**Robotic coffee kiosk: product brief**

**Who and why**
- Operators of malls, stations and office lobbies want to sell barista-style drinks where no staff are on site.
- The product is an unattended indoor kiosk. Customers order at it and watch a robot arm make the drink behind a clear enclosure.

**What it serves**
- Hot and iced coffee with milk and a choice of four syrups, lidded.
- Paper cup: 98 mm rim, 122 mm high. Lid: 101 mm across.
- Two collection points. A drink waiting for its customer must not hold up the next one.
- Cups and lids for 140 drinks between refills.

**Volume**
- 120 kiosks a year.

**Limits**
- Within 1.7 m wide and 1.7 m deep, under a 2.3 m ceiling.
- Dry mass up to 600 kg. Two people roll it into place on a level floor; it then stands firm.
- Supply: 230 V single phase, 4 kW.
- Arm payload: 2 kg.

**Public safety**
- Customers can never reach the moving arm.
- Guarding and stop functions to ISO 13849-1, category 3.
- Nothing that closes near a customer's hand presses with more than 150 N.
- Panes and doors take a 100 N push by hand without breaking or springing out.
- Everything a customer touches is at most 1220 mm above the floor (accessible reach).

**Daily service**
- One attendant refills and cleans it.
- No lift over 25 kg.
- Spilled drinks and syrup must not reach drives or electrics.

**Environment**
- Indoors, 15 to 35 °C, on a hard floor.
- No water or drain connection can be assumed.

---

**What has to be reached, and from where**

I start with the floor area. A coffee machine and an ice maker take the two rear corners. Cup dropper, syrup nozzles, lid dispensers and lid press stand between them, and the two hatches are in front. The arm could travel on a rail along the front, or stand still in the middle. Standing on the centre line 405 mm behind the front, its base axis is 493 mm from each cup lift, 670 mm from the coffee spout and 735 mm from the ice chute. One fixed arm covers that, so the rail loses: it would add an axis and a moving cable for nothing. The cabinet comes out at 1500 x 1450 mm.

The arm needs five axes to keep the gripper level while it enters each station from a different side; the sixth swirls the cup to mix the syrup in. With links of 305 and 255 mm and the wrist hanging plumb, it reaches about 765 mm to the cup's centre, 30 mm more than the ice chute needs. The controller is to allow 15 mm of that, to spare the shoulder.

**A hand-over that doesn't stop the arm**

The arm could put the cup straight into the hatch. Then an open hatch is a way to the arm, and every collection stops production. Instead, each hatch has a lift whose platform is flush with the deck. It lowers the cup 290 mm, a plate (the trap) slides in under the deck above the cup, and only then does the shutter open. The arm keeps its power as long as shutter or trap is sensed shut at each hatch. The price is six stepper drives.

A shutter closes past fingers, so its motor sets the limit. It gives 0.1 N m on a screw of 4 mm lead: 2π x 0.1 / 0.004 = 157 N without friction, or 60 to 100 N at a screw efficiency of 0.4 to 0.6. That is at the motor's rated 1 A; a driver set higher would add to it, so its current has to be capped there. A light curtain reverses the shutter and its top edge is soft. The traps use the same motor.

**Torque, axis by axis**

The shoulder is the hard axis. At the ice chute, 2 kg at 0.735 m is 14 N m. The arm beyond the shoulder, estimated at 7.9 kg centred 0.41 m out, adds 32 N m, so it holds 46 N m. A frameless motor of 0.64 N m through a 100:1 strain wave reducer at 75% gives 48 N m rated, and the reducer allows 70 N m at the peak. The same cartridge serves base, shoulder and elbow; the elbow needs about 24 N m of its 35 rated. The base turns about a vertical axis and only accelerates.

The wrists use a smaller cartridge rated at 8.9 N m. With the payload 254 mm from the first wrist axis, that axis holds about 8 N m. The brakes hold 70 N m (0.7 x 100) and 10 N m (0.1 x 100) at the outputs. Crossed roller bearings carry the tilting load at each output.

A bought 2 kg arm is a real alternative. I build this one so that the links suit the stations and one 48 V and CAN harness runs inside the hollow joints, with nothing outside to catch or clean. I haven't costed that choice.

The housings are A356 sand castings with walls of 4 to 5 mm. They are hollow and curved, and 120 sets a year don't carry die-casting tools. Their snap-on covers are printed in PA12. Motor cases, end shields and hubs are turned from 6061.

The gripper's servo drives one pinion between two racks: 0.45 N m / 7.2 mm = 62 N, or 31 N a jaw before friction, and I count on 15 to 22. A full cup needs about 12 N a jaw. The jaws open from 72 to 112 mm, so they pass the 101 mm lid. The servo has a power-off brake, so a stop doesn't drop the cup.

**A cabinet that is mostly doors**

Folded panels could carry the load themselves, but the whole rear and much of both sides must open for barrels, bins and cleaning. Little panel is left to take shear. So I weld a frame of 40 x 40 x 2 mm S235 tube, with 80 x 40 beams under the roof. It is welded to ±1 mm and drilled afterwards from templates to ±0.3 mm; the sheets have wide holes under flanged screws. Saw, laser and brake need no special tools at this volume.

Above the counter there are no front posts, so the view is open. The roof beams reach forward from the middle and rear posts. The roof is 1.5 mm aluminium, about 11 kg instead of 31 kg in steel, because it is lifted on at 2 m.

The front pane is one sheet of 6 mm acrylic with two hot-bent corners. Behind it a locked acrylic door on each side, about 510 mm wide, opens the cell for cleaning. Skins and service doors are 1.5 mm DC01, powder coated. Decks, lift wells and the grounds bin's stand are 304, because they get wet.

**Keeping wet from live**

Mains devices stand on a plate in the front bay, right of centre, under an aluminium hood with a wall toward the plumbing. Pumps and filter hang on a plate in the rear bay. Bonded rims round the lift openings and the warm-air slots hold spills back on the deck, and rims on the platforms lead spills there into an acetal tray in each well. The tray drains to the waste barrel and lifts out through the hatch.

Four 19 L barrels supply water, each about 20 kg full. The 50 L waste barrel would weigh over 50 kg, so a pump empties it through a hose and nobody lifts it. Roof and screen cables rise behind the back wall.

**Bought parts**

The main ones are the coffee machine, ice maker, milk refrigerator, dispensers, lid press, screens, pumps, supplies, reducers, motors, linear guides, sensors and safety relay.

**Building and servicing it**

The frame is welded, drilled and coated. Then come electrical plate, pump plate, decks, traps, wells, ceiling and back wall. The arm is built on the bench from joint cartridges and goes in through the open front. Glazing, cell doors, stations and front skin follow, then tanks, the grounds bin on its stand, service doors, side panels and roof. The driver boards of the five moving housings are reached under their snap-on covers; for the base's, the arm has to be unbolted.

**Check against the brief**

- Size: met, inside 1700 x 1700 x 2300 mm. 1520 mm over the hinges and 1486 mm from order screen to rear hinges; cord and drain hose need some 50 mm more behind. Height is 2055 mm over the roof screws, 2071 mm with the feet fully down.
- Dry mass: 470 kg estimated. Adding up the pieces gives nearer 520 kg. Both are inside 600; to be weighed.
- Moving it: met by calculation, on four 250 kg casters. Full, it weighs some 700 kg at worst, too near the 750 kg that three of them carry, so it must be emptied before rolling. Four levelling feet then take over. Empty, at 2% rolling resistance, it needs a push of about 100 N.
- Power: met by calculation, to be measured. The arm controller limits the 48 V side to 8 A, or 384 W. 2700 + 300 + 80 W for the appliances and (384 + 312) / 0.85 = 819 W for the two supplies, at an assumed efficiency of 0.85, make 3899 W. If more than 4 kW is measured, the ice maker must pause while the coffee machine heats.
- Payload: to be tested. At the ice chute, the farthest station, the shoulder holds 46 of its 48 N m, and that on estimated masses. If the weighed arm takes more, the motor must grow. The gripper is sized for a full cup, not for 2 kg; whether the buyer counts the gripper in the 2 kg is still to be asked, and if not, it needs a stronger servo. Fully stretched, with the cup's centre 814 mm out, the shoulder would hold about 50 N m, over its 48 rated though under the peak. So the controller has to keep the cup's centre within 750 mm of the base axis, where the shoulder holds about 47 N m; the model doesn't set that limit yet.
- Cups and lids: met, for 140 drinks. Four magazines of 50 cups, two of 80 lids; lids run out first, at 160.
- Four syrups: met, each with its own pump at 2 mL/s.
- Next drink during a hand-over: met by the trap.
- Customers kept from the arm, category 3: designed in, with two-channel sensors and contactors that report a weld. To be validated.
- Closing force: met by calculation for the stalled motor at 1 A, 60 to 100 N of the 150 allowed; the blow on first contact is to be measured.
- 100 N push: to be tested. The front pane sees about 6 MPa but bows some 20 mm, and the cell doors' front edges, which the glazing's own edge backs, may bow more. This is my weakest spot; thicker acrylic is the remedy. The shutters and steel service doors have no sum for this push yet.
- Touch height: met, under 1220 mm. The display's top is at 1161 mm, 1177 mm with the feet down.
- Lifts under 25 kg: met for water, and by calculation for grounds. There is room for a 70 L bin under the chute, but brim-full it would hold 77 kg, and emptying it at each refill can be skipped. So the bin holds 15 L and stands on a 400 mm stand: with the 4 L neck of its lid also full, soaked grounds at 1.1 kg/L weigh 21 kg, and bin and lid 1 kg. It still has to be weighed brim-full, and tested with the grounds of 160 drinks.
- Spills: rims, trays and three leak probes are in place; to be tested with full cups. The rear deck's two rows of warm-air slots have rims too, because a spill there would otherwise drop into the rear bay, where the pumps hang. Standing as deep as the rims are high, 3 mm, a full cup of 0.54 L covers 0.18 m²; the front deck alone has 1.1 m² to take it.
- Temperature: to be tested at 35 °C with all appliances running. Their heat still has to be worked out against the four fans. The glazing has 2.5 mm of room for 1.2 mm of growth over 20 K.
- No water or drain connection: met, with 76 L in the barrels and the waste pumped out by hose, into cans of at most 20 L, to stay under 25 kg, where there is no drain.
- 120 a year: these processes suit it. Breaking the outer sheets' edges by router and grinder is slow work, and not costed.

design.py (build123d, millimetres) builds the pieces and their assembly, and ends with product, the parts list, where each made piece names the folder of its shop programs. Part 1 of 6:

FILE: design.py
"""Robot coffee kiosk: a sheet steel cabinet, a glazed cell with a six-axis arm, and two cup lifts to the hatches."""
import math
from collections import defaultdict
from functools import cache
from types import SimpleNamespace as Sizes

from build123d import *


# ---------------------------------------------------------------- cabinet
SIDE, CORNER = 750, 175
FRONT, REAR = -725, 725  # depth
SKIRT, COUNTER, CEILING = 60, 1090, 1970
SHEET, SEAM, EAVES = 1.5, 3, 5
EDGE_BREAK = 0.5  # cut edges that a hand meets are broken so much at 45 degrees before coating
TUBE, TUBE_WALL, BEAM = 40, 2, 80  # frame tube
BAY, SILL_Z, FRONT_X = 607, 110, 559  # frame spacing
HALF = TUBE / 2
POST_X, REAR_Y, FRONT_Y = SIDE - SHEET - HALF, REAR - SHEET - HALF, FRONT + SHEET + HALF
MID_Y, FORE_Y = REAR_Y - BAY, REAR_Y - 2 * BAY
INNER_X, WALL_Y = POST_X - HALF, MID_Y - HALF - SHEET
FORE_BAY, REAR_BAY = FORE_Y + BAY / 2, MID_Y + BAY / 2
FLOOR, DECK, ROOF = SILL_Z + TUBE + SHEET, COUNTER + SHEET, CEILING + SHEET + BEAM
RAIL_LEVELS = (SILL_Z + HALF, COUNTER - HALF)
RAIL_X, ARM_RAIL_X, PLATE_SCREW_Y = 400, 100, 200  # inner rails
ARM_PLATE = (2 * (ARM_RAIL_X - HALF), 200, 12)
SHEET_SCREW_X, SHEET_SCREW_Y = (-620, -200, 200, 620), 10  # screw rows on the cross rails
STUD_Z, WALL_STUD_Z, STUD_FOOT, SKIN_SCREW_Y = (220, 600, 980), (1430, 1910), 22, FORE_Y - 5  # hidden studs
ROOF_SCREW_Y, ROOF_WAY_X = (-450, 100, 650), 560  # roof fixings and cable ways
CASTER_X, CASTER_HOLES, FOOT_X, CASTER_PLATE, CASTER_TOP = 480, (80, 60), 170, 10, 4  # caster fixing
CASTER_Y, TRAIL = 55, 25  # a wheel sweeps a radius of 70, and its swivel stands 75 from the rear doors
RIVET_NUT, CLINCH, WAY = {4: 6, 5: 7}, {3: 4.2, 4: 5.4, 5: 6.4}, 20  # holes of rivet nuts, clinch nuts and cable bushes
RIVET_LENGTH, RIVET_PLAIN = 11, 4  # a rivet nut has no thread in the wall and its bulge
# The frame is welded in a jig to +-1 and drilled afterwards from templates to +-0.3; the sheets' holes leave +-1 to 1.5 under flanged heads
LOOSE, FRAME_PLAY = {4: 6, 5: 7.5, 6: 9}, 2
GLASS, GLASS_RAIL, GLASS_FLANGE, GLASS_PLAY, GLASS_SCREW_X = 6, 12, 28, 0.8, 300
GLASS_ROOM = 2.5  # for the frame's tolerance and 1.2 of growth in 20 K
GLASS_END, GLASS_SCREW_Y = -440, -465  # behind its round corners the glazing goes on as two doors
RECESS_Z = 1375
AD_SCREEN, AD_Z, VESA_LARGE, VESA_SMALL = (840, 472, 28), 1732, (400, 200), 75
LIGHT_D, LIGHT_HOLE, LIGHT_AT = 125, 106, (578, -612)
CAMERA_AT, CAMERA_HOLES = (674, -35), 50
FASCIA, FASCIA_R, FASCIA_Z, POCKET = (894, 200, 25), 62, 1106, 16
SCREEN, DISPLAY, SCREEN_Z = (228, 137), (199, 103), 3
READER, READER_WINDOW, READER_X, READER_HOLES = (90, 74), (65, 54), -203, 50
FASCIA_SCREWS = [(s * x, z) for s in (-1, 1) for x, z in ((100, -88), (250, -66), (380, -66))]  # from behind
FASCIA_WAY_Z = -72  # cable holes in the skin

# ---------------------------------------------------------------- service doors, vents and stop button
HINGE_X, HINGE_Z, HINGE_H, LOCK_IN, CAM, CAM_BITE = 13, 15, 5, 40, 46, 14
DOG_R, DOG, DOG_FOOT, DOG_BITE, DOG_HOLE, DOG_RISE = 26.5, (8, 5), 85, 15, 16, 60  # over each hinge a dog swings into the post, so that a shut door can neither drop nor come away
LOCK_Z = [edge - CAM + CAM_BITE for edge in (SILL_Z, COUNTER - TUBE, CEILING + SHEET)]  # each cam turns up behind a rail or beam
SIDE_SEAM, REAR_SEAM, SKIN_END = MID_Y - HINGE_X, POST_X - HINGE_X, FORE_Y + 8
SIDE_DOOR = Sizes(width=SIDE_SEAM - SKIN_END - SEAM, top=COUNTER - 1, hinges=(200, 850), ribs=(590,), locks=LOCK_Z[:2])
REAR_DOOR = Sizes(width=REAR_SEAM - SEAM / 2, top=CEILING - SEAM, hinges=(200, 950, 1830), ribs=(590, 1530), locks=LOCK_Z)
RIB, RIB_LENGTH, RIB_IN = 20, 840, 110
JOIST_X = (560, INNER_X - RIB / 2)  # joists under the outer bays of the floor
CELL_SEAM, DOOR_SILL, STILE, STOP_STRIP, SILL_BITE = 72, (20, 12), (20, 10), 30, 11
CELL_DOOR = Sizes(width=CELL_SEAM - GLASS_END - SEAM, hinges=(1200, 1530, 1860),
                  locks=(DECK + DOOR_SILL[1] + CAM - SILL_BITE, CEILING - DOOR_SILL[1] - CAM + SILL_BITE))
SWITCH, SWITCH_Y, SWITCH_HOLES, MAGNET, SWITCH_WAY_X = (19, 50, 13), -300, 36, 7, 680  # guard switch under each door's head
TAB, SENSOR_TIP, SENSOR_TAIL, SIDE_SENSOR_Y, REAR_SENSOR_X = (30, 40, 3), 20, 22, -280, 330
PANEL_SCREW_Z = (1300, 1750)
FAN_Y, FAN_Z, FAN, FAN_HOLES, INLET_Z, INLET_FILTER = (320, 480), 1830, (120, 25), 105, 760, (134, 4)
STOP_AT, STOP_WELL, STOP_FIXING, STOP_DEPTH = (400, 900), 84, 90, 76
DECK_VENT, VENT_X, VENT_PITCH = (14, 100), 358, 22
VENT_ROWS = {"Wide vent rim": (335, 8), "Narrow vent rim": (490, 5)}  # y and number of slots of each row, under the rim that frames it
DECK_VENT_AT = [(VENT_X - VENT_PITCH * k, y) for y, count in VENT_ROWS.values() for k in range(count)]

# ---------------------------------------------------------------- hatches
HATCH_X, BEZEL, BEZEL_Z, BEZEL_R = 402, (224, 260, 10), 867, 22
OPENING, OPENING_Z, OPENING_R, SLOT, SLOT_Z, SLOT_R = (196, 180), 893, 14, (132, 7), 769, 3.2
BEZEL_SCREWS = [(x, z) for x in (-105, 105) for z in (-105, 85)]  # from behind
WELL_HALF, WELL_FRONT, WELL_BACK, WELL_FLOOR, WELL_FLANGE = 113, -719, -496.5, 430.5, 23  # well
WELL_TOP, WELL_SCREW_X, WELL_SCREW_Y = COUNTER - TUBE, 127, (FRONT_Y, FORE_Y)
LIFT_TRAVEL, SHUTTER_TRAVEL, TRAP_TRAVEL = 290, 190, 192
PLATFORM, CARRIER, STEM, VEE_Z = (180, 140), 3, 38, (937, 980)
LIFT_T, LIFT_PLAY, GRATE, GRATE_PITCH = 6, 4, (7, 100), 20  # the platform's plate, its play in the deck, and its drain slots
CARRIAGE_Z, CARRIAGE_L, CARRIAGE_H, CARRIAGE_HOLES, RAIL_PITCH = 762, 46, 13, 20, 50  # size 12 miniature rail, screwed at every second hole
NUT_BLOCK, NUT_BORE, NUT_HOLES, LEAD, SCREW_LENGTH, NEMA17 = 26, 10.5, 16, 4, 360, 31  # lift drive
LIFT_Y = WELL_BACK - CARRIAGE_H - NUT_BLOCK / 2
CARRIER_Y = WELL_BACK - CARRIAGE_H - NUT_BLOCK
LIFT_TOP = CARRIAGE_Z + CARRIAGE_L / 2
LIFT_RAIL_Z = [LIFT_TOP - 55 - k * RAIL_PITCH for k in range(6)]
STOP_H, STOP_HOLES = 14, 26  # upper lift stop
PANE, PANE_Z, PANE_Y, SHUTTER_Y = (206, 205, 4), 782, -715, -690
BAR_TOP, BAR_Z, BAR_SCREW_X, BAR_SCREW_Z = 846, 770, 70, 791
GUIDE, PANE_PLAY, GROOVE_R, GUIDE_SCREW_Y = (16, 20), 0.5, 1.6, -704  # shutter guides
GROOVE = GUIDE[0] - (WELL_HALF - PANE[0] / 2) + PANE_PLAY
EDGE_TRIM, CURTAIN, CURTAIN_AT, CURTAIN_HOLES, CURTAIN_WAY = (192, 8, 10), (14, 10, 176), (-693, 901), 120, -76  # soft edge and light curtain of the shutter
LIFT_MOTOR, FLAT_MOTOR = 40, 20  # shutters and traps stall at 60 to 100 N with their motors' whole torque, whatever the drivers are set to
GUIDE_Z = (PANE_Z - SHUTTER_TRAVEL - 10, PANE_Z + PANE[1] + 10)
GUIDE_SCREW_Z = [(GUIDE_Z[0] + GUIDE_Z[1]) / 2 + k * 170 for k in (-1, 0, 1)]
LIFT_DOWN = DECK - LIFT_TRAVEL - LIFT_T  # underside of the lowered platform
SENSORS = {"lift": (-560, LIFT_DOWN + LIFT_T / 2), "cup": (-606, 860)}  # y and z in the well's side
SHUT_SENSOR, SHUT_TIP, FLAG = (-666, 748), 14.5, (20, 16)  # it sees the flag in the last 8 of closing, over a gap of 2 to 3 where it is sure to 4.5
SPILL_RIM, PLATFORM_RIM = (6, 3), (8, 18.5)  # bonded rims round the deck's opening and on the platform, so that spills reach only the tray
TRAY, TRAY_AT, TRAY_WALL, TRAY_FLOOR, TRAY_DRAIN, WELL_HOSE_Z = (184, 118, 25), (-614, 762), 4, 6, -68, 695  # drip tray
TRAY_SHELF, TRAY_FOOT, TRAY_FOOT_Y, DRIP_GROOVE = (-650, -550), (170, 80, 3), 14, (24, 3, 1.5)  # the tray's foot lies in a window of its shelf

# ---------------------------------------------------------------- traps that shut the deck's openings over a lowered cup
TRAP_Y, TRAP_Z, TRAP_LANE = (FRONT_Y + FORE_Y) / 2, WELL_TOP - 12, 30  # x runs outward from the hatch's middle; the two drives lie side by side
TRAP_WIDTH, TRAP_TIP, TRAP_FLARE, TRAP_STOP, TRAP_MOTOR = 148, -95, -290, -151, -409
TRAP_BASE_X, TRAP_BASE_Y, TRAP_TONGUE, TRAP_SCREW_X = (-370, -137), (60, 72, 108), 50, (-357, -202)
TRAP_SCREW_LENGTH, TRAP_TARGET, TRAP_SENSOR_TIP = 270, -355, 31

# ---------------------------------------------------------------- stations behind the recess
CUP, CUP_AT, TRAY_Z = (98, 60, 122), (-497, 130), 1148
COFFEE_X, COFFEE_Y, ICE_X, ICE_Y = (-705, -292), (180, 680), (442, 705), (180, 680)
SHELF_X, SHELF_Y, PANEL_Y = (-288, 54), (120, 398), 400
DROPPER_AT, OUTLET_AT, OUTLET_D, CATCHER_X, CATCHER_Z = (-152, 242), (-220, 200), 104, -247, 1135
CATCHER_HOLE, TUBE_SOCKET, CAROUSEL = 80, 20, (270, 70)  # the cup lands on the deck with 4 of play in the ring
NOZZLE_AT, NOZZLE, NOZZLE_HOLES, NOZZLE_SCREWS, PAN, PAN_DRAIN = (-20, 140), (54, 32, 22), 26, 44, (84, 18, 2.5), -22  # syrup station
SYRUP_HOSE, NOZZLE_BORE, NOZZLE_THREAD, HOSE_FITTING = 9, 3, 8, 20  # union nuts clamp the 6 x 9 silicone tube on the barbs of four M6 fittings
LID_X, LID_Y, PRESS_X, PRESS_AT = (117, 272), 190, 362, (25, -44)
CHUTE_AT, DECK_WAYS, DRAIN_AT = (-540, 480), ((320, 610), (120, 330)), ((-340, 640), (500, 640))  # ways through the deck
COFFEE_WAYS, ICE_WAYS = ([(x, y) for y in (300, 440)] for x in (-340, 560))  # cables and water come in from below
FRIDGE, FRIDGE_AT = (520, 250, 330), (-10, 558)  # behind the recess panel, beside the coffee machine
COFFEE_SCREWS = [(x, y) for x in (-670, -330) for y in (240, 560)]  # from below
ICE_SCREWS = [(x, y) for x in (470, 675) for y in (240, 560)]  # from below
STATION_SCREW_Y = (LID_Y - 40, LID_Y + 40)  # from below
SHELF_SCREWS = [(x, y) for x in (SHELF_X[0] + 14, SHELF_X[1] + 14) for y in (280, 370)]
PANEL_SCREWS = [(x, PANEL_Y + 16) for x in (-250, 75, 350)]
DROPPER_SCREWS = [(DROPPER_AT[0] + x, DROPPER_AT[1] + y) for x, y in ((60, -70), (70, 70), (-50, 90))]
CATCHER_Y, DECK_WAY = OUTLET_AT[1] + 62, 60

# ---------------------------------------------------------------- equipment under the deck
PLATE, PLATE_HALF, PLATE_FLANGE = 2, 262, 36
DIN_Z, DIN_HALF, DIN_SCREWS = (930, 740), 220, (-205, 0, 205)
DEVICES = {  # rail, place along it, width, height, depth
    "Breaker": (0, 160, 36, 85, 70), "Terminal block": (0, 75, 110, 60, 45), "Drive contactor": (0, -9, 45, 85, 80), "Contactor": (0, -60, 45, 85, 80),
    "Safety relay": (0, -119, 67.5, 100, 115), "Earth terminals": (0, -185, 60, 50, 45), "Arm supply": (1, 110, 86, 125, 129),
    "Second contactor": (1, 15, 45, 85, 80), "Logic supply": (1, -80, 86, 125, 129), "Fuse terminals": (1, -180, 40, 70, 55)}
TWINS = {"Second contactor": "Contactor"}
BOXES = {"Arm controller": (-120, 340, 180, 120, 55), "Computer": (120, 340, 180, 130, 50)}  # y, z, width, height, depth
STATION_BOARD, STATION_R, STATION_AT, BOARD = (240, 110), 2, (0, 540), 1.6
STATION_HOLES = [(x, y) for x in (-115, 0, 115) for y in (-50, 50)]
STATION_POSTS = [(STATION_AT[0] + x, STATION_AT[1] + y) for x, y in STATION_HOLES]
PUMP_Y, PUMP_Z, PUMP_HOLES, PUMP_NIPPLE = (-165, -55, 55, 165), 545, 48, 34
WATER_PUMP_AT, FILTER_AT, BUFFER_AT, MANIFOLD_AT, DRAIN_PUMP_AT, WET_HOLES = (-160, 760), (165, 960), (0, 860), (-200, 715), (0, 680), 60
BARRELS, BOTTLE_X, BOTTLE_Y = [(x, y) for x in (-275, -560) for y in (-345, -65)], 150, (-180, -60, 60, 180)
BARREL, WASTE, WASTE_NECK, CAP, MANIFOLD, PROBE = (270, 490, 56), (340, 420, 400), 100, 14, 30, (40, 15)
WASTE_AT, BIN_AT, PROBE_AT, GLAND_AT, EARTH_AT = (-205, 470), (-540, 480), (300, 200), (600, 120), (-40, 1000)
BOTTLE, BIN, CHUTE_D, CHUTE_Z, FRONT_PROBE_Y = (110, 280, 36), (230, 230, 300), 160, 1032, -600
BIN_STAND, STAND_END, STAND_RIM = 400, 70, 20  # lifts the bin to its chute; a larger bin would be too heavy when full
DECK_EARTH_AT, EARTH_Z, EARTH_IN, SKIN_EARTH_X, LOCK_WASHER, LUG, LUG_END = (385, 560), 950, 50, 200, 0.5, 0.8, (15, 0, 2.2)
PLATE_X, BOARD_LIFT = HALF + PLATE, 8
HOOD_X, HOOD_Y, HOOD_Z, HOOD_FLANGE = 300, PLATE_HALF + 2, (FLOOR + 6, 1045), 24
HOOD_WAYS = ((220, 860), (220, 670))  # one grommet for mains and safety cables, one for the rest
HOOD_SCREWS = [(HOOD_Y - 14, z) for z in (250, 600, 950)] + [(y, HOOD_Z[1] - 14) for y in (-PLATE_SCREW_Y, PLATE_SCREW_Y)]
INPUTS = ("left lift", "left cup", "left curtain", "right lift", "right cup", "right curtain", "water", "waste", "leak")
AXES = ("left lift", "left trap", "right lift", "right trap", "left shutter", "right shutter")
PLUGS = {  # sockets of the station board
    **{f"{name} motor": (-103 + 18 * k, 48) for k, name in enumerate(AXES)}, "bus": (20, 48), "stations": (42, 48), "drive loop": (80, 48), "power": (98, 48),
    "left loop": (-85, -6), "right loop": (-49, -6), "status": (98, -22),
    **{f"output {k}": (-104 + 10.5 * k, -48) for k in range(8)}, **{name: (11 + 12.4 * k, -48) if k < 8 else (76, -22) for k, name in enumerate(INPUTS)}}

# ---------------------------------------------------------------- arm
ARM_Y = -320
BASE_TOP, BASE_D, FOOT_D, FOOT_H, FOOT_CIRCLE, ARM_WAY = 1238, 96, 140, 10, 120, 60
UPPER_ARM, FOREARM = 305, 255
POSE = (90, -85, -137, -52, 180, 90)  # each hub's angle against its housing
GAP, HUB_TOP, RING, SOCKET_RING, BAND = 1, 12, 12, 18, 1.5  # seam, spigot, bolting ring, socket ring, seam band
CAST, SHELL, LIP, BLEND, CORE_R = 4, 2.5, 4, 5, 2  # walls of castings and covers
BOARD_D, BOARD_HOLE, BOARD_CIRCLE, SOCKET_R, STANDOFF, NOTCH = 56, 12, 43, 21, 14, 8  # driver board
BOARD_TURN, LEAD_TURN, BUS_TURNS, LEAD_R = 60, 140, (0, 240), 26.5  # the leads come round the board through a notch in its rim
MOTOR_SOCKET, BRAKE_SOCKET = (22, 90), (19.5, 160)  # radius and angle; all four sockets face the cover
CODE_D, CODE_GAP, CODE_HUB, SENSOR_R = 30, 1.5, 10, 11.2  # a nonius code disc on each side of the board, 0.6 over its sensor
CODE_SET, TUBE_GROUND = 1.5, 0.15  # the output disc can be set so far along its tube; the tube is ground so much under its stock size, which is its play in the bush
BALL, BRAKE, EAR, PRESS, SNUG, BOND = 5, 10, 2, 0.03, 0.01, 0.05
WAVE, WAVE_T, BUSH = 0.8, 0.25, 6  # fitted height and strip of the wave washer, length of the cable tube's bush
SPACER_BORE, SPACER_D = 17.1, 19.5  # the ring between a large joint's wave generator and the inner ring of its front bearing
HARNESS, MOTOR_LEAD, BRAKE_LEAD, PLUG, LEAD_HOLE, STRETCH = 3.5, 3, 1.5, 17.6, 4.5, 0.6  # PLUG: height of a mated Micro-Fit


def joint_sizes(**given):
    """A joint's stack, measured from its seam; the output is toward +z."""
    j = Sizes(**given)
    j.bearing_z = -j.well
    j.spline_z = j.bearing_z - j.roller
    j.flange_z = j.spline_z - j.spline
    j.seat_z = j.flange_z - j.flange
    j.front_z = j.flange_z - 4
    j.stack_z = j.front_z - BALL - 6
    j.case_z = j.stack_z - j.stack - 7
    j.shield_z = j.case_z - 6
    j.rear_z = j.shield_z + 2
    j.board_z = j.shield_z - EAR - STANDOFF
    j.floor_z = j.bearing_z + 6
    j.code_z = j.board_z - BOARD - CODE_GAP
    j.tube_z = j.code_z - CODE_HUB - CODE_SET
    j.tube_d = j.tube - TUBE_GROUND  # h7
    j.ball_seat = j.ball_od + 2 * SNUG  # H7
    return j


LARGE = joint_sizes(name="Large", gear=80, bolt_circle=74, bolt=3, bolts=8, bolt_length=45, seat_thread=9.5, well=9, roller=11, spline=21.5, flange=4, race=56, flex=43, register=50,
                    case=66, bore=68, stator=55, gap=33, magnet_seat=26, stack=14, shield_circle=60.5, journal=17, ball_od=26, hollow=12, tube=10,
                    brake=64, disc=35, lead_r=24, hub=72, recess=56, pilot=20, hub_circle=40, hub_screws=12, hub_screw=4, hub_length=14, side_screw=4, bearing="6803")
SMALL = joint_sizes(name="Small", gear=62, bolt_circle=56, bolt=2.5, bolts=6, bolt_length=25, seat_thread=7.5, well=8, roller=7, spline=10, flange=3, race=42, flex=29, register=36,
                    case=49, bore=50, stator=38, gap=23, magnet_seat=17, stack=9, shield_circle=43.5, journal=12, ball_od=21, hollow=8, tube=7,
                    brake=48, disc=26, lead_r=16, hub=54, recess=40, pilot=16, hub_circle=24, hub_screws=6, hub_screw=3, hub_length=12, side_screw=3, bearing="6801")

# Housings: the barrel lies along z with its seam at z = 0, and the neck or beam runs along +x. Lengths along the barrels
SHOULDER = Sizes(joint=LARGE, on=LARGE, barrel=102, neck=96, drop=88, reach=96, rim=-115, cap_end=50, mouth=33, side_length=20)
WRIST = Sizes(joint=SMALL, on=SMALL, barrel=70, neck=64, drop=82, reach=62, rim=-119, mouth=29, cap=64, side_length=10)
UPPER = Sizes(joint=LARGE, on=LARGE, length=UPPER_ARM, barrel=90, neck=96, tip_r=46, root_r=50, root_z=-35, back=-52, rim=-118, crown=-134, back_r=40, crown_r=32, side_length=20)
FORE = Sizes(joint=SMALL, on=LARGE, length=FOREARM, barrel=70, neck=82, tip_r=40, root_r=42.5, root_z=-5, back=-32, rim=-99, crown=-114, back_r=34, crown_r=29, side_length=12)
MOUTH_IN, COLLAR, COLLAR_PLAY, BARB, CATCH, COVER_TURN = 10, 1.2, 0.2, 0.6, 8, 45  # snap collars of the covers
CAST_LIP, REBATE = LIP + 2, (1, 3)  # the beads catch in a milled rebate, not on the cast face
WRIST_EDGE = 3  # the wrists' barrels round off toward their caps
SLIT, PRY = 0.8, (10, 1.5)  # slits beside each bead, and a notch for a screwdriver in each cover's rim

# Tool flange to ISO 9409-1-50-4-M6, and the gripper behind the wrist
TOOL_D, TOOL_Z, TOOL_CIRCLE, TOOL_PILOT, TOOL_PIN, TOOL_THREAD = 63, 11.5, 50, 31.5, 6, 7.5
GRIP, GRIP_R, GRIP_MOTOR, GRIP_MOTOR_HOLES, GRIP_SEAT = (70, 52, 43), 10, (25, 40), 20, 10
MODULE, TEETH, BACKLASH, RACK, RACK_Z, JAW_TRAVEL = 0.8, 18, 0.06, (44, 9, 6.9), 36, 10
PITCH_R, PAD, PAD_X, PAD_Z, JAW_HOLES, JAW_Y = MODULE * TEETH / 2, (16, 7), 9.25, 45.5, (6, 12.5), 11.9
GRIP_SPIGOT, GRIP_MOTOR_FACE = (TOOL_PILOT - 0.04, 3), RACK_Z - 4
SHAFT_D, SHAFT_FLAT = 4, 1.5  # the gripper servo's D shaft
GRIP_MOTOR_SINK = (4.5, 2.3)  # counterbores that keep the heads of the servo's screws under the pinion's teeth
LID_SCREWS = [(x, y) for x in (-27, 27) for y in (-22, 22)]  # the fingers' feet pass their heads by 1.7
GRIP_Z, GRIP_OPEN, CRADLE_R, CRADLE, FINGER_T, FINGER_H, SLEEVE, LID_T = 115, 92, 45, (18, 22), 3, 20, 2, 2

PITCH = {2: 0.4, 2.5: 0.45, 3: 0.5, 4: 0.7, 5: 0.8, 6: 1, 8: 1.25, 12: 1, 16: 2, 20: 1.5}
CLEAR = {2: 2.4, 2.5: 2.9, 3: 3.4, 4: 4.5, 5: 5.5, 6: 6.6, 8: 9}
PILOT = {2.9: 2.2, 3.5: 2.7, 4.2: 3.2}
X, Y, Z = Vector(1, 0, 0), Vector(0, 1, 0), Vector(0, 0, 1)
FROM_BASE = (Align.CENTER, Align.CENTER, Align.MIN)
CUT = Mode.SUBTRACT


# ================================================================ features
def block(xs, ys, zs, mode=Mode.ADD):
    with Locations((sum(xs) / 2, sum(ys) / 2, sum(zs) / 2)):
        Box(abs(xs[1] - xs[0]), abs(ys[1] - ys[0]), abs(zs[1] - zs[0]), mode=mode)


def both(half, middle=0):
    return (middle - half, middle + half)


def boss(d, points, way, length, mode=Mode.ADD):
    with Locations(*[Plane(p, z_dir=way) for p in points]):
        Cylinder(d / 2, length, align=FROM_BASE, mode=mode)


def hole(d, points, way, depth):
    boss(d, points, way, depth, CUT)


def disc(d, z0, z1, mode=Mode.ADD):
    boss(d, [(0, 0, min(z0, z1))], Z, abs(z1 - z0), mode)


def blind(d, points, way, depth):
    """A hole that ends in the drill's point."""
    hole(d, points, way, depth)
    with Locations(*[Plane(Vector(p) + way * depth, z_dir=way) for p in points]):
        Cone(d / 2, 0, 0.3 * d, align=FROM_BASE, mode=CUT)


def tapped(d, points, way, depth):
    """A blind thread with the tap drill's run-out under it."""
    hole(d, points, way, depth)
    blind(d - PITCH[d], points, way, depth + 2 * PITCH[d])


def sunk(d, points, way, depth):
    """A clearance hole with the countersink of an ISO 10642 head."""
    hole(CLEAR[d], points, way, depth)
    with Locations(*[Plane(p, z_dir=way) for p in points]):
        Cone(1.12 * d, d / 2, 0.62 * d, align=FROM_BASE, mode=CUT)


def pad(plane, size, r, depth, at=((0, 0),), mode=Mode.ADD):
    """Rounded rectangles on a plane, extruded along its normal."""
    with BuildSketch(plane) as outline:
        with Locations(*at):
            RectangleRounded(size[0], size[1], r)
    extrude(outline.sketch, amount=depth, dir=plane.z_dir, mode=mode)


def prism(plane, points, depth, mode=Mode.ADD):
    with BuildSketch(plane) as outline:
        Polygon(*points, align=None)
    extrude(outline.sketch, amount=depth, dir=plane.z_dir, mode=mode)


def turned(points, mode=Mode.ADD):
    """Revolves a half section given as (diameter, z) or (diameter, z, chamfer)."""
    with BuildSketch(Plane.XZ) as section:
        Polygon(*[(p[0] / 2, p[1]) for p in points], align=None)
        for d, z, size in (p for p in points if len(p) == 3):
            chamfer(section.vertices().sort_by_distance((d / 2, z, 0))[0], size)
    revolve(section.sketch, Axis.Z, mode=mode)


def bent(plane, line, t, width):
    """Bent sheet along a middle line of (u, v) or (u, v, inside radius); the radius is t if none is given."""
    points = [Vector(p[0], p[1]) for p in line]
    lefts = [Z.cross((b - a).normalized()) for a, b in zip(points, points[1:])]
    mitres = [lefts[0], *((a + b) / (1 + a.dot(b)) for a, b in zip(lefts, lefts[1:])), lefts[-1]]
    with BuildSketch(plane) as section:
        Polygon(*[p + m * t / 2 for p, m in zip(points, mitres)], *[p - m * t / 2 for p, m in zip(points, mitres)][::-1], align=None)
        for k in range(1, len(line) - 1):
            inside = mitres[k] * math.copysign(t / 2, lefts[k - 1].cross(lefts[k]).Z)
            r = line[k][2] if len(line[k]) > 2 else t
            fillet(section.vertices().sort_by_distance(points[k] + inside)[0], r)
            fillet(section.vertices().sort_by_distance(points[k] - inside)[0], r + t)
    extrude(section.sketch, amount=width, dir=plane.z_dir)


def box_tube(w, h, z0, z1, wall=TUBE_WALL):
    pad(Plane.XY.offset(z0), (w, h), 2 * wall, z1 - z0)
    pad(Plane.XY.offset(z0), (w - 2 * wall, h - 2 * wall), wall, z1 - z0, mode=CUT)


def polar(r, degrees, z=0):
    return Vector(r * math.cos(math.radians(degrees)), r * math.sin(math.radians(degrees)), z)


def circle(d, count, z, first=0):
    return [polar(d / 2, first + k * 360 / count, z) for k in range(count)]


def corners(w, h, u=0, v=0):
    return [(a, b) for a in both(w / 2, u) for b in both(h / 2, v)]


def level(points, z):
    return [(x, y, z) for x, y in points]


def upright(points, y):
    return [(x, y, z) for x, z in points]


def sideways(points, x):
    return [(x, y, z) for y, z in points]


def front_at(y):
    """The plane of x and z at that y; its normal points to the customer."""
    return Plane.XZ.offset(-y)


# ================================================================ joint cartridges
def bolt_points(j, z):
    return circle(j.bolt_circle, j.bolts, z, 180 / j.bolts)


def keeper_points(j):
    return circle(j.bolt_circle, 2, j.seat_z)


def hub_points(j, z):
    return circle(j.hub_circle, j.hub_screws, z)


def side_points(d):
    """Where the radial screws of a hub meet the diameter d, each with its way in."""
    return [(p, Vector(-p.X, -p.Y, 0).normalized()) for p in circle(d, 6, (GAP + HUB_TOP) / 2, 30)]


def pin_point(j):
    return Vector((j.hub + j.recess) / 4, 0, HUB_TOP)


def standoff_points(z):
    return circle(BOARD_CIRCLE, 3, z, BOARD_TURN)


@cache
def make_motor_case(name):
    j = JOINT[name]
    lip = j.ball_od - 2.5
    with BuildPart() as part:
        turned([(j.register, j.flange_z, 0.3), (j.gear - BOND, j.flange_z, 0.3), (j.gear - BOND, j.seat_z, 0.3), (j.case, j.seat_z), (j.case, j.case_z, 0.5),
                (j.stator, j.case_z, 0.5), (j.stator, j.stack_z), (j.stator - 3, j.stack_z), (j.stator - 3, j.front_z - BALL - 1), (j.ball_seat, j.front_z - BALL - 1, 0.5),
                (j.ball_seat, j.front_z), (lip, j.front_z), (lip, j.flange_z - 2), (j.register, j.flange_z - 2)])
        hole(CLEAR[j.bolt], bolt_points(j, j.flange_z), -Z, j.flange)
        sunk(2, keeper_points(j), Z, j.flange)
        tapped(2, circle(j.shield_circle, 3, j.case_z), Z, 7)
    return part.part


@cache
def make_end_shield(name):
    j = JOINT[name]
    lip, top = j.ball_od - 2.5, j.case_z + 2
    with BuildPart() as part:
        turned([(j.ball_seat, top, 0.5), (j.stator - 0.03, top, 0.5), (j.stator - 0.03, j.case_z), (j.case, j.case_z), (j.case, j.shield_z, 0.3), (lip, j.shield_z, 0.3),
                (lip, j.rear_z - WAVE), (j.ball_seat, j.rear_z - WAVE)])  # the rear bearing slides in its seat
        hole(CLEAR[2], circle(j.shield_circle, 3, j.shield_z), Z, 8)
        hole(2.5, standoff_points(j.shield_z), Z, 8)
        hole(LEAD_HOLE, [polar(j.lead_r, LEAD_TURN, j.shield_z)], Z, 8)  # motor lead
    return part.part


def shaft_seats(j):
    """The ground seats of a rotor shaft as (diameter, from, to): wave generator, two journals, brake hub."""
    hub, journal = j.journal - 1 + PRESS, j.journal + SNUG
    return [(hub, j.flange_z - 1, j.flange_z + j.spline / 2), (journal, j.front_z - BALL, j.flange_z - 1),
            (journal, j.shield_z, j.rear_z + BALL), (hub, j.shield_z - BRAKE - 1, j.shield_z)]


@cache
def make_rotor_shaft(name):
    j = JOINT[name]
    wave, front, rear, brake = shaft_seats(j)
    shoulder, collar, end, heel = j.journal + 2.5, j.magnet_seat + 2, j.board_z + CODE_GAP, j.stack_z - j.stack - 2
    with BuildPart() as part:
        turned([(j.hollow, wave[2]), (wave[0], wave[2], 0.3), (wave[0], wave[1]), (front[0], front[2] - 0.5), (front[0], front[1]), (shoulder, front[1]),
                (shoulder, j.stack_z + 3), (collar, j.stack_z + 3), (collar, j.stack_z + 1), (j.magnet_seat, j.stack_z + 1), (j.magnet_seat, heel, 0.5), (shoulder, heel),
                (shoulder, rear[2]), (rear[0], rear[2]), (rear[0], rear[1] + 0.5), (brake[0], brake[2]), (brake[0], brake[1]), (j.journal - 1.5, brake[1]),
                (j.journal - 1.5, end, 0.3), (j.hollow, end, 0.3)])
    return part.part


@cache
def make_bearing_spacer():
    """The wave generator is pressed home on it and so shuts the front bearing's inner ring in: the rotor is located both ways."""
    low, top = LARGE.front_z, shaft_seats(LARGE)[0][1]
    with BuildPart() as part:
        turned([(SPACER_BORE, top, 0.2), (SPACER_D, top, 0.2), (SPACER_D, low, 0.2), (SPACER_BORE, low, 0.2)])
    return part.part


def hub_underside(j):
    """The half section of a hub from its seal land, round the pilot and up the tube's seat to its shoulder."""
    return [(j.hub - 0.03, j.bearing_z + 3.5, 1), (j.race - 2, j.bearing_z + 3.5), (j.race - 2, j.bearing_z), (j.pilot - 0.03, j.bearing_z),
            (j.pilot - 0.03, j.bearing_z - 3, 0.5), (j.tube_d + BOND, j.bearing_z - 3, 0.3), (j.tube_d + BOND, j.floor_z - 1),
            (j.tube - 1, j.floor_z - 1), (j.tube - 1, j.floor_z, 0.3)]


@cache
def make_hub(name):
    j = JOINT[name]
    with BuildPart() as part:
        turned([(j.recess, j.floor_z), (j.recess, HUB_TOP, 0.5), (j.hub - 0.03, HUB_TOP, 0.8), *hub_underside(j)])
        hole(CLEAR[j.hub_screw], hub_points(j, j.floor_z), -Z, 6)
        for point, way in side_points(j.hub):
            hole(j.side_screw, [point], way, (j.hub - j.recess) / 2 + 1)
        blind(3, [pin_point(j)], -Z, 5)
    return part.part


@cache
def make_tool_flange():
    j = SMALL
    with BuildPart() as part:
        turned([(TOOL_PILOT, j.floor_z), (TOOL_PILOT, TOOL_Z, 0.5), (TOOL_D, TOOL_Z, 0.8), (TOOL_D, GAP / 2, 0.3), (j.hub - 0.03, GAP / 2), *hub_underside(j)])
        hole(CLEAR[j.hub_screw], hub_points(j, j.floor_z), -Z, 6)
        tapped(6, circle(TOOL_CIRCLE, 4, TOOL_Z, 45), -Z, TOOL_THREAD)
        blind(TOOL_PIN, [polar(TOOL_CIRCLE / 2, 0, TOOL_Z)], -Z, 7)
    return part.part


@cache
def make_cable_tube(name):
    j = JOINT[name]
    with BuildPart() as part:
        turned([(j.tube - 2, j.floor_z - 1), (j.tube_d, j.floor_z - 1), (j.tube_d, j.tube_z), (j.tube - 2, j.tube_z)])
    return part.part


@cache
def make_driver_board():
    with BuildPart() as part:
        disc(BOARD_D, 0, BOARD)
        disc(BOARD_HOLE, 0, BOARD, CUT)
        hole(2.7, standoff_points(0), Z, BOARD)
        hole(NOTCH, [polar(BOARD_D / 2, LEAD_TURN)], Z, BOARD)
    return part.part


@cache
def make_seam_band(neck):
    d = neck - STRETCH
    with BuildPart() as part:
        turned([(d - 2 * BAND, GAP), (d, GAP), (d, HUB_TOP), (d - 2 * BAND, HUB_TOP)])
    return part.part


# Bought parts of a joint, to their catalogue outlines
@cache
def make_roller_outer(name):
    j = JOINT[name]
    with BuildPart() as part:
        turned([(j.race + 0.2, j.bearing_z), (j.gear - BOND, j.bearing_z, 0.3), (j.gear - BOND, j.spline_z), (j.race + 0.2, j.spline_z)])
        hole(CLEAR[j.bolt], bolt_points(j, j.bearing_z), -Z, j.roller)
    return part.part


@cache
def make_roller_inner(name):
    j = JOINT[name]
    with BuildPart() as part:
        turned([(j.pilot, j.bearing_z, 0.3), (j.race, j.bearing_z), (j.race, j.spline_z), (j.pilot, j.spline_z)])
        hole(j.hub_screw, hub_points(j, j.bearing_z), -Z, j.roller)
    return part.part


@cache
def make_circular_spline(name):
    j = JOINT[name]
    teeth = j.flange_z + j.spline / 2
    with BuildPart() as part:
        turned([(j.race + 2, j.spline_z), (j.gear - BOND, j.spline_z), (j.gear - BOND, j.flange_z), (j.register - 0.03, j.flange_z), (j.register - 0.03, j.flange_z - 1.5, 0.3),
                (j.flex + 0.3, j.flange_z - 1.5), (j.flex + 0.3, teeth), (j.race + 2, teeth)])
        hole(CLEAR[j.bolt], bolt_points(j, j.spline_z), -Z, j.spline)
        hole(2, circle(j.bolt_circle, 2, j.flange_z), Z, 6)
    return part.part


@cache
def make_flexspline(name):
    j = JOINT[name]
    with BuildPart() as part:
        turned([(j.tube + 2, j.spline_z), (j.flex, j.spline_z), (j.flex, j.flange_z), (j.flex - 1, j.flange_z), (j.flex - 1, j.spline_z - 2), (j.tube + 2, j.spline_z - 2)])
    return part.part


@cache
def make_wave_generator(name):
    j = JOINT[name]
    top, bore = j.flange_z + j.spline / 2, j.journal - 1
    with BuildPart() as part:
        turned([(bore, top), (j.flex - 1.2, top), (j.flex - 1.2, j.flange_z + 0.5), (bore + 5, j.flange_z + 0.5), (bore + 5, j.flange_z - 1), (bore, j.flange_z - 1)])
    return part.part


@cache
def make_stator(name):
    j = JOINT[name]
    top, low, outer, coil = j.stack_z, j.stack_z - j.stack, j.stator - BOND, j.stator - 4
    with BuildPart() as part:
        turned([(j.gap + 1, top + 3), (coil, top + 3, 1), (coil, top), (outer, top), (outer, low), (coil, low), (coil, low - 3, 1), (j.gap + 1, low - 3),
                (j.gap + 1, low), (j.gap, low), (j.gap, top), (j.gap + 1, top)])
        with Locations((0, 0, low - 3)), PolarLocations(j.gap / 2 + 2, 12, 15):
            Box(5, 1.2, j.stack + 6, align=FROM_BASE, mode=CUT)  # slots
    return part.part


@cache
def make_magnet_ring(name):
    j = JOINT[name]
    with BuildPart() as part:
        disc(j.gap - 1, j.stack_z + 1, j.stack_z - j.stack - 1)
        disc(j.magnet_seat + BOND, j.stack_z + 1, j.stack_z - j.stack - 1, CUT)
    return part.part


@cache
def make_ball_ring(name, outer):
    j = JOINT[name]
    inside, outside = (j.journal + 3.3, j.ball_od) if outer else (j.journal, j.journal + 2.9)
    with BuildPart() as part:
        turned([(inside, 0, 0.3), (outside, 0, 0.3), (outside, BALL, 0.3), (inside, BALL, 0.3)])
    return part.part


@cache
def make_brake(name):
    j = JOINT[name]
    z = j.shield_z
    with BuildPart() as part:
        turned([(j.journal + 3.5, z), (j.brake, z), (j.brake, z - BRAKE), (j.journal + 3.5, z - BRAKE), (j.journal + 3.5, z - 4.3), (j.disc + 1, z - 4.3),
                (j.disc + 1, z - 1.7), (j.journal + 3.5, z - 1.7)])
        hole(CLEAR[2.5], standoff_points(z), -Z, EAR)
        hole(6.4, standoff_points(z - EAR), -Z, BRAKE)
        hole(6, circle(j.shield_circle, 3, z), -Z, BRAKE)
        pad(Plane((0, 0, z - BRAKE), x_dir=polar(1, LEAD_TURN), z_dir=Z), (16, 14), 2, BRAKE, [(j.lead_r + 5.8, 0)], CUT)  # way for the leads
    return part.part


@cache
def make_brake_disc(name):
    j = JOINT[name]
    z, bore, hub = j.shield_z, j.journal - 1, j.journal + 3
    with BuildPart() as part:
        turned([(bore, z), (hub, z), (hub, z - 1.9), (j.disc, z - 1.9), (j.disc, z - 4.1), (hub, z - 4.1), (hub, z - 7), (bore, z - 7)])
    return part.part


@cache
def make_motor_encoder(name):
    j = JOINT[name]
    top, low = j.shield_z - BRAKE - 1, j.board_z + CODE_GAP
    with BuildPart() as part:
        disc(CODE_D, low, top)
        disc(j.journal - 1.5 + BOND, low, top, CUT)
    return part.part


def collet_cone(j):
    """The half section of the collet's outside, from its thread down its cone."""
    return [(j.tube + 4, j.code_z - 6.5), (j.tube + 1.5, j.code_z - CODE_HUB)]


@cache
def make_output_encoder(name):
    """It slides along the tube onto a 0.6 shim over the sensor; then its nut closes the collet, and the shim is drawn out."""
    j = JOINT[name]
    top, end, seat, jaws = j.code_z, j.code_z - CODE_HUB, j.tube_d + BOND, j.tube_d - 0.04
    with BuildPart() as part:
        turned([(seat, top, 0.3), (CODE_D, top), (CODE_D, top - 2), (j.tube + 4, top - 2), *collet_cone(j), (jaws, end), (jaws, end + 3), (seat, end + 4)])
        with Locations((0, 0, end)), PolarLocations(j.tube / 2, 4):
            Box(6, SLIT, 6, align=FROM_BASE, mode=CUT)
    return part.part


@cache
def make_collet_nut(name):
    j = JOINT[name]
    top, end = j.code_z - 3, j.code_z - CODE_HUB
    with BuildPart() as part:
        hexagon(j.tube + 7, end, top)
        turned([(0, top), (j.tube + 4, top), *collet_cone(j), (0, end)], CUT)
    return part.part


@cache
def make_tube_bush(name):
    j = JOINT[name]
    with BuildPart() as part:
        turned([(j.tube + 0.06, 0), (j.hollow + 0.04, 0), (j.hollow + 0.04, BUSH, 0.15), (j.tube + 0.06, BUSH, 0.15)])
    return part.part


@cache
def make_wave_washer(name):
    """Drawn 0.2 into the end shield, on which it presses."""
    r = JOINT[name].ball_od / 2 - 0.15
    low, high = WAVE_T / 2 - WAVE - 0.2, -WAVE_T / 2
    with BuildPart() as part:
        bent(front_at(r), [(-r - 1, low), (1 - r, low, 5), (-1, high, 5), (1, high, 5), (r - 1, low, 5), (r + 1, low)], WAVE_T, 2 * r)
        disc(2 * r, -2, 1, Mode.INTERSECT)
        disc(2 * r - 3, -2, 1, CUT)
    return part.part


@cache
def make_lip_seal(name):
    j = JOINT[name]
    with BuildPart() as part:
        turned([(j.gear + 0.2, -0.3), (j.gear + 0.2, -4), (j.gear - 2.4, -4), (j.gear - 2.4, -1.5), (j.hub + 2.4, -1.5), (j.hub + 1, -3), (j.hub - 0.3, -2.6), (j.hub + 1.4, -0.3)])
    return part.part


@cache
def make_standoff():
    with BuildPart() as part:
        with BuildSketch():
            RegularPolygon(2.25, 6, major_radius=False)
        extrude(amount=STANDOFF)
        disc(2.5, -6, 0)
        disc(2.5, STANDOFF - 7, STANDOFF, CUT)
    return part.part


JOINT = {j.name: j for j in (LARGE, SMALL)}
HOUSING = {"Shoulder": SHOULDER, "Wrist": WRIST, "Upper arm": UPPER, "Forearm": FORE}


# ================================================================ castings and covers of the arm
def socket(k):
    """The frame of the hub that carries a housing, in the housing's own coordinates."""
    if hasattr(k, "length"):
        return Plane((k.length, 0, k.root_z + GAP), x_dir=-X, z_dir=-Z)
    return Plane((k.reach + GAP, 0, -k.drop), x_dir=Z, z_dir=-X)


def cut_seat(j):
    """The machined seat of a joint cartridge."""
    turned([(0, 1), (j.gear + 3, 1), (j.gear, -0.5), (j.gear, j.seat_z), (j.bore, j.seat_z), (j.bore, j.seat_z - RING - 1), (0, j.seat_z - RING - 1)], CUT)
    tapped(j.bolt, bolt_points(j, j.seat_z), -Z, j.seat_thread)


def cut_socket(k):
    """The machined socket for a hub, with its dowel hole, radial screws and the rebate for the seam band."""
    j, frame = k.on, socket(k)
    place, way = frame.from_local_coords, frame.z_dir
    hole(j.hub, [place((0, 0, GAP))], way, HUB_TOP - GAP)
    with Locations(frame.offset(GAP)):
        Cone(j.hub / 2 + 0.5, j.hub / 2, 0.5, align=FROM_BASE, mode=CUT)
    hole(j.recess, [place((0, 0, GAP))], way, SOCKET_RING + 1)
    blind(3.1, [place(pin_point(j))], way, 4.5)
    with BuildSketch(frame.offset(GAP)) as rebate:
        Circle(k.neck / 2 + 2)
        Circle(k.neck / 2 - BAND, mode=CUT)
    extrude(rebate.sketch, amount=HUB_TOP - GAP, dir=way, mode=CUT)
    for point, inward in side_points(k.neck - 2 * BAND):
        sunk(j.side_screw, [place(point)], place(inward) - frame.origin, (k.neck - j.hub) / 2)

def domed(d, z, mode=Mode.ADD, top=0):
    """A barrel that runs down from top and ends in a half ball about z."""
    with BuildSketch(Plane.XZ) as section:
        with BuildLine():
            Polyline((0, z - d / 2), (0, top), (d / 2, top), (d / 2, z))
            CenterArc((0, z), d / 2, 0, -90)
        make_face()
    with BuildPart(mode=Mode.PRIVATE) as barrel:
        revolve(section.sketch, Axis.Z)
    add(barrel.part, rotation=(0, 0, 180), mode=mode)


@cache
def base_skin():
    low = DECK - BASE_TOP
    with BuildPart() as part:
        disc(BASE_D, low, 0)
        disc(FOOT_D, low, low + FOOT_H)
        fillet(part.edges().filter_by(GeomType.CIRCLE).filter_by_position(Axis.Z, low + 1, -1).sort_by(SortBy.RADIUS)[0], BLEND)
    return part.part


@cache
def base_room():
    with BuildPart() as part:
        turned([(0, LARGE.seat_z - RING), (BASE_D - 2 * CAST - 6, LARGE.seat_z - RING), (BASE_D - 2 * CAST - 2, LARGE.seat_z - RING - 2), (BASE_D - 2 * CAST - 2, DECK - BASE_TOP), (0, DECK - BASE_TOP)])
    return part.part


@cache
def make_base():
    low = DECK - BASE_TOP
    with BuildPart() as part:
        add(base_skin())
        add(base_room(), mode=CUT)
        cut_seat(LARGE)
        hole(CLEAR[6], circle(FOOT_CIRCLE, 4, low, 45), Z, FOOT_H)  # foot
        hole(6.1, circle(FOOT_CIRCLE, 2, low), Z, FOOT_H)
    return part.part


@cache
def elbow_skin(name, wall=0):
    """The barrel and neck of the shoulder or a wrist, blended; with a wall, the same shape that much smaller."""
    k = HOUSING[name]
    with BuildPart() as part:
        if k is SHOULDER:
            domed(k.barrel - 2 * wall, -k.drop)
        else:
            disc(k.barrel - 2 * wall, k.rim, 0)
        boss(k.neck - 2 * wall, [(0, 0, -k.drop)], X, k.reach)
        if not wall:
            fillet(part.edges(Select.NEW), 2 * BLEND if k is SHOULDER else CAST)
    return part.part


@cache
def elbow_room(name):
    k = HOUSING[name]
    with BuildPart() as part:
        add(elbow_skin(name, CAST))
        disc(k.barrel - 1, k.joint.seat_z - RING, 1, CUT)
        hole(k.neck, [(k.reach - SOCKET_RING, 0, -k.drop)], X, SOCKET_RING + 1)
        block((-k.barrel, k.cap_end + LIP if k is SHOULDER else k.reach), both(k.barrel), (k.rim - k.barrel, k.rim + CAST_LIP), CUT)
        ends = part.faces().filter_by(GeomType.PLANE).sort_by(Axis.X)
        fillet((ends[-1] if k is SHOULDER else ends).edges(), CORE_R)
    return part.part


def mouth(k, plane, less=0):
    """The opening under a cover."""
    with BuildSketch(plane) as outline:
        if hasattr(k, "length"):
            add(link_outline(k, MOUTH_IN + less))
        else:
            Circle(k.mouth - less)
        if k is SHOULDER:
            with Locations(((k.cap_end - LIP - less) / 2, 0)):
                Rectangle(k.cap_end - LIP - less, 2 * (k.mouth - less))
            fillet(outline.vertices().group_by(Axis.X)[-1], 8)
    return outline.sketch


def cut_mouth(k):
    extrude(mouth(k, Plane.XY.offset(k.rim)), amount=CAST_LIP + 1, dir=Z, mode=CUT)
    extrude(mouth(k, Plane.XY.offset(k.rim + LIP), -REBATE[0]), amount=REBATE[1], dir=Z, mode=CUT)


@cache
def make_elbow(name):
    k = HOUSING[name]
    with BuildPart() as part:
        add(elbow_skin(name))
        if k is SHOULDER:
            block((-k.barrel, k.cap_end), both(k.barrel), (k.rim - k.barrel, k.rim), CUT)
        else:
            with BuildSketch(Plane.XZ) as corner:
                with Locations((k.barrel / 2, k.rim)):
                    Rectangle(2 * WRIST_EDGE, 2 * WRIST_EDGE)
                with Locations((k.barrel / 2 - WRIST_EDGE, k.rim + WRIST_EDGE)):
                    Circle(WRIST_EDGE, mode=CUT)
            revolve(corner.sketch, Axis.Z, mode=CUT)
        add(elbow_room(name), mode=CUT)
        cut_mouth(k)
        cut_seat(k.joint)
        cut_socket(k)
    return part.part


def link_outline(k, inset=0):
    """A link seen along its joints: two rounds and their tangents."""
    lean = math.degrees(math.asin((k.root_r - k.tip_r) / k.length))
    tip, root, far = k.tip_r - inset, k.root_r - inset, X * k.length
    with BuildSketch() as outline:
        with BuildLine():
            a = ThreePointArc(polar(tip, 90 + lean), -X * tip, polar(tip, 270 - lean))
            b = ThreePointArc(far + polar(root, 270 - lean), far + X * root, far + polar(root, 90 + lean))
            Line(a @ 1, b @ 0)
            Line(b @ 1, a @ 0)
        make_face()
    return outline.sketch


@cache
def link_beam(name, wall=0):
    """The rounded beam that casting and cover share; with a wall, the room inside it."""
    k = HOUSING[name]
    with BuildPart() as part:
        with BuildSketch(Plane.XY.offset(k.crown + wall)):
            add(link_outline(k, wall))
        extrude(amount=k.back - k.crown - 2 * wall)
        fillet(part.edges().group_by(Axis.Z)[-1], k.back_r - wall)
        fillet(part.edges().group_by(Axis.Z)[0], k.crown_r - wall)
    return part.part


@cache
def link_skin(name):
    k = HOUSING[name]
    waist = k.back - k.back_r - 2
    with BuildPart() as part:
        add(link_beam(name))
        for d, x, top in ((k.barrel, 0, 0), (k.neck, k.length, k.root_z)):
            with Locations((x, 0, waist)):
                Cylinder(d / 2, top - waist, rotation=(0, 0, 0 if x else 180), align=FROM_BASE)
            fillet(part.edges(Select.NEW), BLEND)
    return part.part


@cache
def link_room(name):
    k = HOUSING[name]
    waist, seat, ring = k.back - k.back_r - 1, k.joint.seat_z - RING, k.root_z - SOCKET_RING
    with BuildPart() as part:
        add(link_beam(name, CAST))
        disc(k.barrel - 1, seat, 0, CUT)
        disc(k.barrel - 2 * CAST, waist, seat)
        boss(k.neck - 2 * CAST, [(k.length, 0, waist)], Z, ring - waist)
        block((-k.barrel, k.length + k.neck), both(k.neck), (k.crown, k.rim + CAST_LIP), CUT)
        ends = part.faces().filter_by(Axis.Z).sort_by(Axis.Z)
        fillet(ends[0].edges() + ends[-1].edges(), CORE_R)  # behind the lip and the socket's ring
    return part.part


@cache
def make_link(name):
    k = HOUSING[name]
    with BuildPart() as part:
        add(link_skin(name))
        split(bisect_by=Plane.XY.offset(k.rim), keep=Keep.TOP)
        add(link_room(name), mode=CUT)
        cut_mouth(k)
        cut_seat(k.joint)
        cut_socket(k)
    return part.part


def snap_collar(k, root, xs):
    """A collar that rises from a cover and centres it in the mouth; at each x, a pair of tongues hook their beads behind the casting's lip."""
    hook = k.rim + LIP - 0.3
    with BuildPart(mode=Mode.PRIVATE) as collar:
        loft([mouth(k, Plane.XY.offset(hook + z), less) for z, less in ((0, COLLAR_PLAY), (1, -BARB), (1.3, -BARB), (3, 0.4))], ruled=True)  # 39 degrees to let go, 30 to lead in
        ends = [-k.neck, *[x for middle in xs for x in both(CATCH / 2, middle)], xs[-1] + 2 * k.neck]
        for gap in zip(ends[::2], ends[1::2]):
            block(gap, both(k.neck), (hook, hook + 3), CUT)
        extrude(mouth(k, Plane.XY.offset(root), COLLAR_PLAY), amount=hook - root, dir=Z)
        extrude(mouth(k, Plane.XY.offset(root), COLLAR_PLAY + COLLAR), amount=hook + 3 - root, dir=Z, mode=CUT)
        for x in (x for middle in xs for x in both((CATCH + SLIT) / 2, middle)):
            block(both(SLIT / 2, x), both(k.neck), (root, hook + 3), CUT)
    block(both(PRY[0] / 2, sum(xs) / len(xs)), (0, k.neck), (k.rim - PRY[1], k.rim), CUT)
    add(collar.part)


@cache
def make_link_cover(name):
    k = HOUSING[name]
    with BuildPart() as part:
        add(link_beam(name))
        add(link_beam(name, SHELL), mode=CUT)
        split(bisect_by=Plane.XY.offset(k.rim), keep=Keep.BOTTOM)
        snap_collar(k, k.crown, [share * k.length for share in (0.05, 0.35, 0.65, 0.95)])
        add(link_beam(name), mode=Mode.INTERSECT)
    with BuildPart() as askew:  # lies diagonally, as it does in the printer
        add(part.part, rotation=(0, 0, COVER_TURN))
    return askew.part


@cache
def make_shoulder_cap():
    k = SHOULDER
    with BuildPart() as part:
        add(elbow_skin("Shoulder"))
        add(elbow_skin("Shoulder", SHELL), mode=CUT)
        block((-k.barrel, k.cap_end - 0.3), both(k.barrel), (k.rim - k.barrel, k.rim), Mode.INTERSECT)
        snap_collar(k, k.rim - 25, both(15, 5))
        add(elbow_skin("Shoulder"), mode=Mode.INTERSECT)
    return part.part


@cache
def make_wrist_cap():
    k = WRIST
    crown = k.rim - 6
    with BuildPart() as part:
        disc(k.cap, crown, k.rim)
        fillet(part.edges().sort_by(Axis.Z)[0], 5)
        turned([(0, crown), (k.cap - 18, crown), (k.cap - 22, crown + 1), (0, crown + 1)], CUT)  # dished middle
        disc(2 * (k.mouth + 0.8), crown + 3.5, k.rim, CUT)
        snap_collar(k, crown + 3, both(16))
    return part.part


# ================================================================ gripper
def flank(r):
    """Half a pinion tooth's angle at the radius r, in degrees."""
    base, involute = PITCH_R * math.cos(math.radians(20)), lambda a: math.tan(a) - a
    return math.degrees((math.pi * MODULE / 2 - BACKLASH) / (2 * PITCH_R) + involute(math.radians(20)) - involute(math.acos(min(base / r, 1))))


def d_section(plane, play=0):
    """The servo shaft's section with its flat, that much larger all round."""
    with BuildSketch(plane) as outline:
        Circle(SHAFT_D / 2 + play)
        with Locations((SHAFT_FLAT + play + 1, 0)):
            Rectangle(2, SHAFT_D, mode=CUT)
    return outline.sketch


@cache
def make_pinion():
    root, tip, base = PITCH_R - 1.25 * MODULE, PITCH_R + MODULE, PITCH_R * math.cos(math.radians(20))
    radii, step = [base + (tip - base) * k / 3 for k in range(4)], 360 / TEETH
    with BuildPart() as part:
        with BuildSketch(Plane.XY.offset(RACK_Z + 0.2)):
            with BuildLine():
                for a in (k * step for k in range(TEETH)):
                    Line(polar(root, a - flank(base)), polar(base, a - flank(base)))
                    Spline(*[polar(r, a - flank(r)) for r in radii])
                    Line(polar(tip, a - flank(tip)), polar(tip, a + flank(tip)))
                    Spline(*[polar(r, a + flank(r)) for r in radii])
                    Polyline(polar(base, a + flank(base)), polar(root, a + flank(base)), polar(root, a + step - flank(base)))
            make_face()
        extrude(amount=6.5)
        extrude(d_section(Plane.XY.offset(RACK_Z), BOND / 2), amount=7, dir=Z, mode=CUT)
    return part.part


RACK_Y = (PITCH_R - MODULE, PITCH_R - MODULE + RACK[1])
RACK_GAPS = [k * math.pi * MODULE for k in range(-8, 9)]


@cache
def make_rack():
    half, slope, root = math.pi * MODULE / 4 + BACKLASH / 2, math.tan(math.radians(20)), PITCH_R + 1.25 * MODULE
    with BuildPart() as part:
        block(both(RACK[0] / 2), RACK_Y, (RACK_Z, RACK_Z + RACK[2]))
        pad(Plane.XY.offset(RACK_Z), PAD, 1.5, PAD_Z - RACK_Z, [(PAD_X, JAW_Y)])
        for x in RACK_GAPS:
            wide, narrow = half + MODULE * slope, half - 1.25 * MODULE * slope
            prism(Plane.XY.offset(RACK_Z), [(x - wide, RACK_Y[0]), (x + wide, RACK_Y[0]), (x + narrow, root), (x - narrow, root)], RACK[2], CUT)
        hole(3, [(x, JAW_Y, RACK_Z) for x in JAW_HOLES], Z, PAD_Z - RACK_Z)
    return part.part


CHANNEL = (RACK[0] + 2 * JAW_TRAVEL + 3, RACK[1] + 0.1, 1.8)  # length, width, corner
PINION_ROOM = (26, 20)


@cache
def make_gripper_body():
    top, (spigot, rise) = GRIP[2], GRIP_SPIGOT
    with BuildPart() as part:
        pad(Plane.XY, GRIP, GRIP_R, top)
        turned([(0, 0), (spigot, 0), (spigot, -rise, 0.5), (0, -rise)])
        disc(GRIP_MOTOR[0] + 1, -rise, GRIP_MOTOR_FACE, CUT)
        disc(7.1, GRIP_MOTOR_FACE, RACK_Z, CUT)
        pad(Plane.XY.offset(RACK_Z), CHANNEL, CHANNEL[2], top - RACK_Z, [(0, s * sum(RACK_Y) / 2) for s in (1, -1)], CUT)
        pad(Plane.XY.offset(RACK_Z), PINION_ROOM, 2, top - RACK_Z, mode=CUT)
        hole(CLEAR[2], circle(GRIP_MOTOR_HOLES, 2, RACK_Z), -Z, 4)
        hole(GRIP_MOTOR_SINK[0], circle(GRIP_MOTOR_HOLES, 2, RACK_Z), -Z, GRIP_MOTOR_SINK[1])
        hole(CLEAR[6], circle(TOOL_CIRCLE, 4, 0, 45), Z, GRIP_SEAT)
        hole(10.5, circle(TOOL_CIRCLE, 4, GRIP_SEAT, 45), Z, top)
        blind(TOOL_PIN + 0.1, [polar(TOOL_CIRCLE / 2, 0)], Z, 7)
        tapped(3, level(LID_SCREWS, top), -Z, 7)
    return part.part


@cache
def make_gripper_lid():
    with BuildPart() as part:
        pad(Plane.XY.offset(GRIP[2]), GRIP, GRIP_R, LID_T)
        pad(Plane.XY.offset(GRIP[2]), (PAD[0] + 2 * JAW_TRAVEL + 0.1, PAD[1] + 0.6), 1, LID_T, [(s * PAD_X, s * JAW_Y) for s in (1, -1)], CUT)  # the slots' ends stop the jaws
        hole(CLEAR[3], level(LID_SCREWS, GRIP[2]), Z, LID_T)
    return part.part


CRADLE_AT = Vector(GRIP_OPEN / 2 + SLEEVE - CRADLE_R, GRIP_Z)


def cradle_line(r, run_in, run_out):
    """The middle line of a strip that wraps the cup at the radius r: its start, its corner and its end."""
    low, high = CRADLE
    start, end = CRADLE_AT + polar(r, -low), CRADLE_AT + polar(r, high)
    corner = CRADLE_AT + polar(r / math.cos(math.radians((low + high) / 2)), (high - low) / 2)
    return start - polar(run_in, 90 - low), corner, end + polar(run_out, 90 + high)


@cache
def make_finger():
    r, foot_z, slope = CRADLE_R + FINGER_T / 2, PAD_Z + FINGER_T / 2, 90 - CRADLE[0]
    run = ((CRADLE_AT + polar(r, -CRADLE[0])).Y - foot_z) / math.sin(math.radians(slope))
    heel, corner, tip = cradle_line(r, run, 3)
    low, high = 1, JAW_Y + 5.5  # the root takes 40 N at the cup with 110 MPa
    along = Vector(polar(1, slope).X, 0, polar(1, slope).Y)
    flank_plane = Plane((heel.X, 0, heel.Y), x_dir=along, z_dir=along.cross(Y)).offset(-40)
    with BuildPart() as part:
        bent(front_at(high), [(1, foot_z), (heel.X, heel.Y), (corner.X, corner.Y, CRADLE_R), (tip.X, tip.Y)], FINGER_T, high + FINGER_H / 2)
        prism(flank_plane, [(-30, low), (12, low), (run - 10, -FINGER_H / 2), (-30, -FINGER_H / 2)], 80, CUT)
        prism(flank_plane, [(20, high), (run - 8, FINGER_H / 2), (run + 60, FINGER_H / 2), (run + 60, high)], 80, CUT)
        hole(CLEAR[3], [(x, JAW_Y, PAD_Z) for x in JAW_HOLES], Z, FINGER_T)
    return part.part


@cache
def make_finger_pad():
    start, corner, end = cradle_line(CRADLE_R - SLEEVE / 2, 5, 3)
    with BuildPart() as part:
        bent(front_at(FINGER_H / 2), [(start.X, start.Y), (corner.X, corner.Y, CRADLE_R - SLEEVE), (end.X, end.Y)], SLEEVE, FINGER_H)
    return part.part
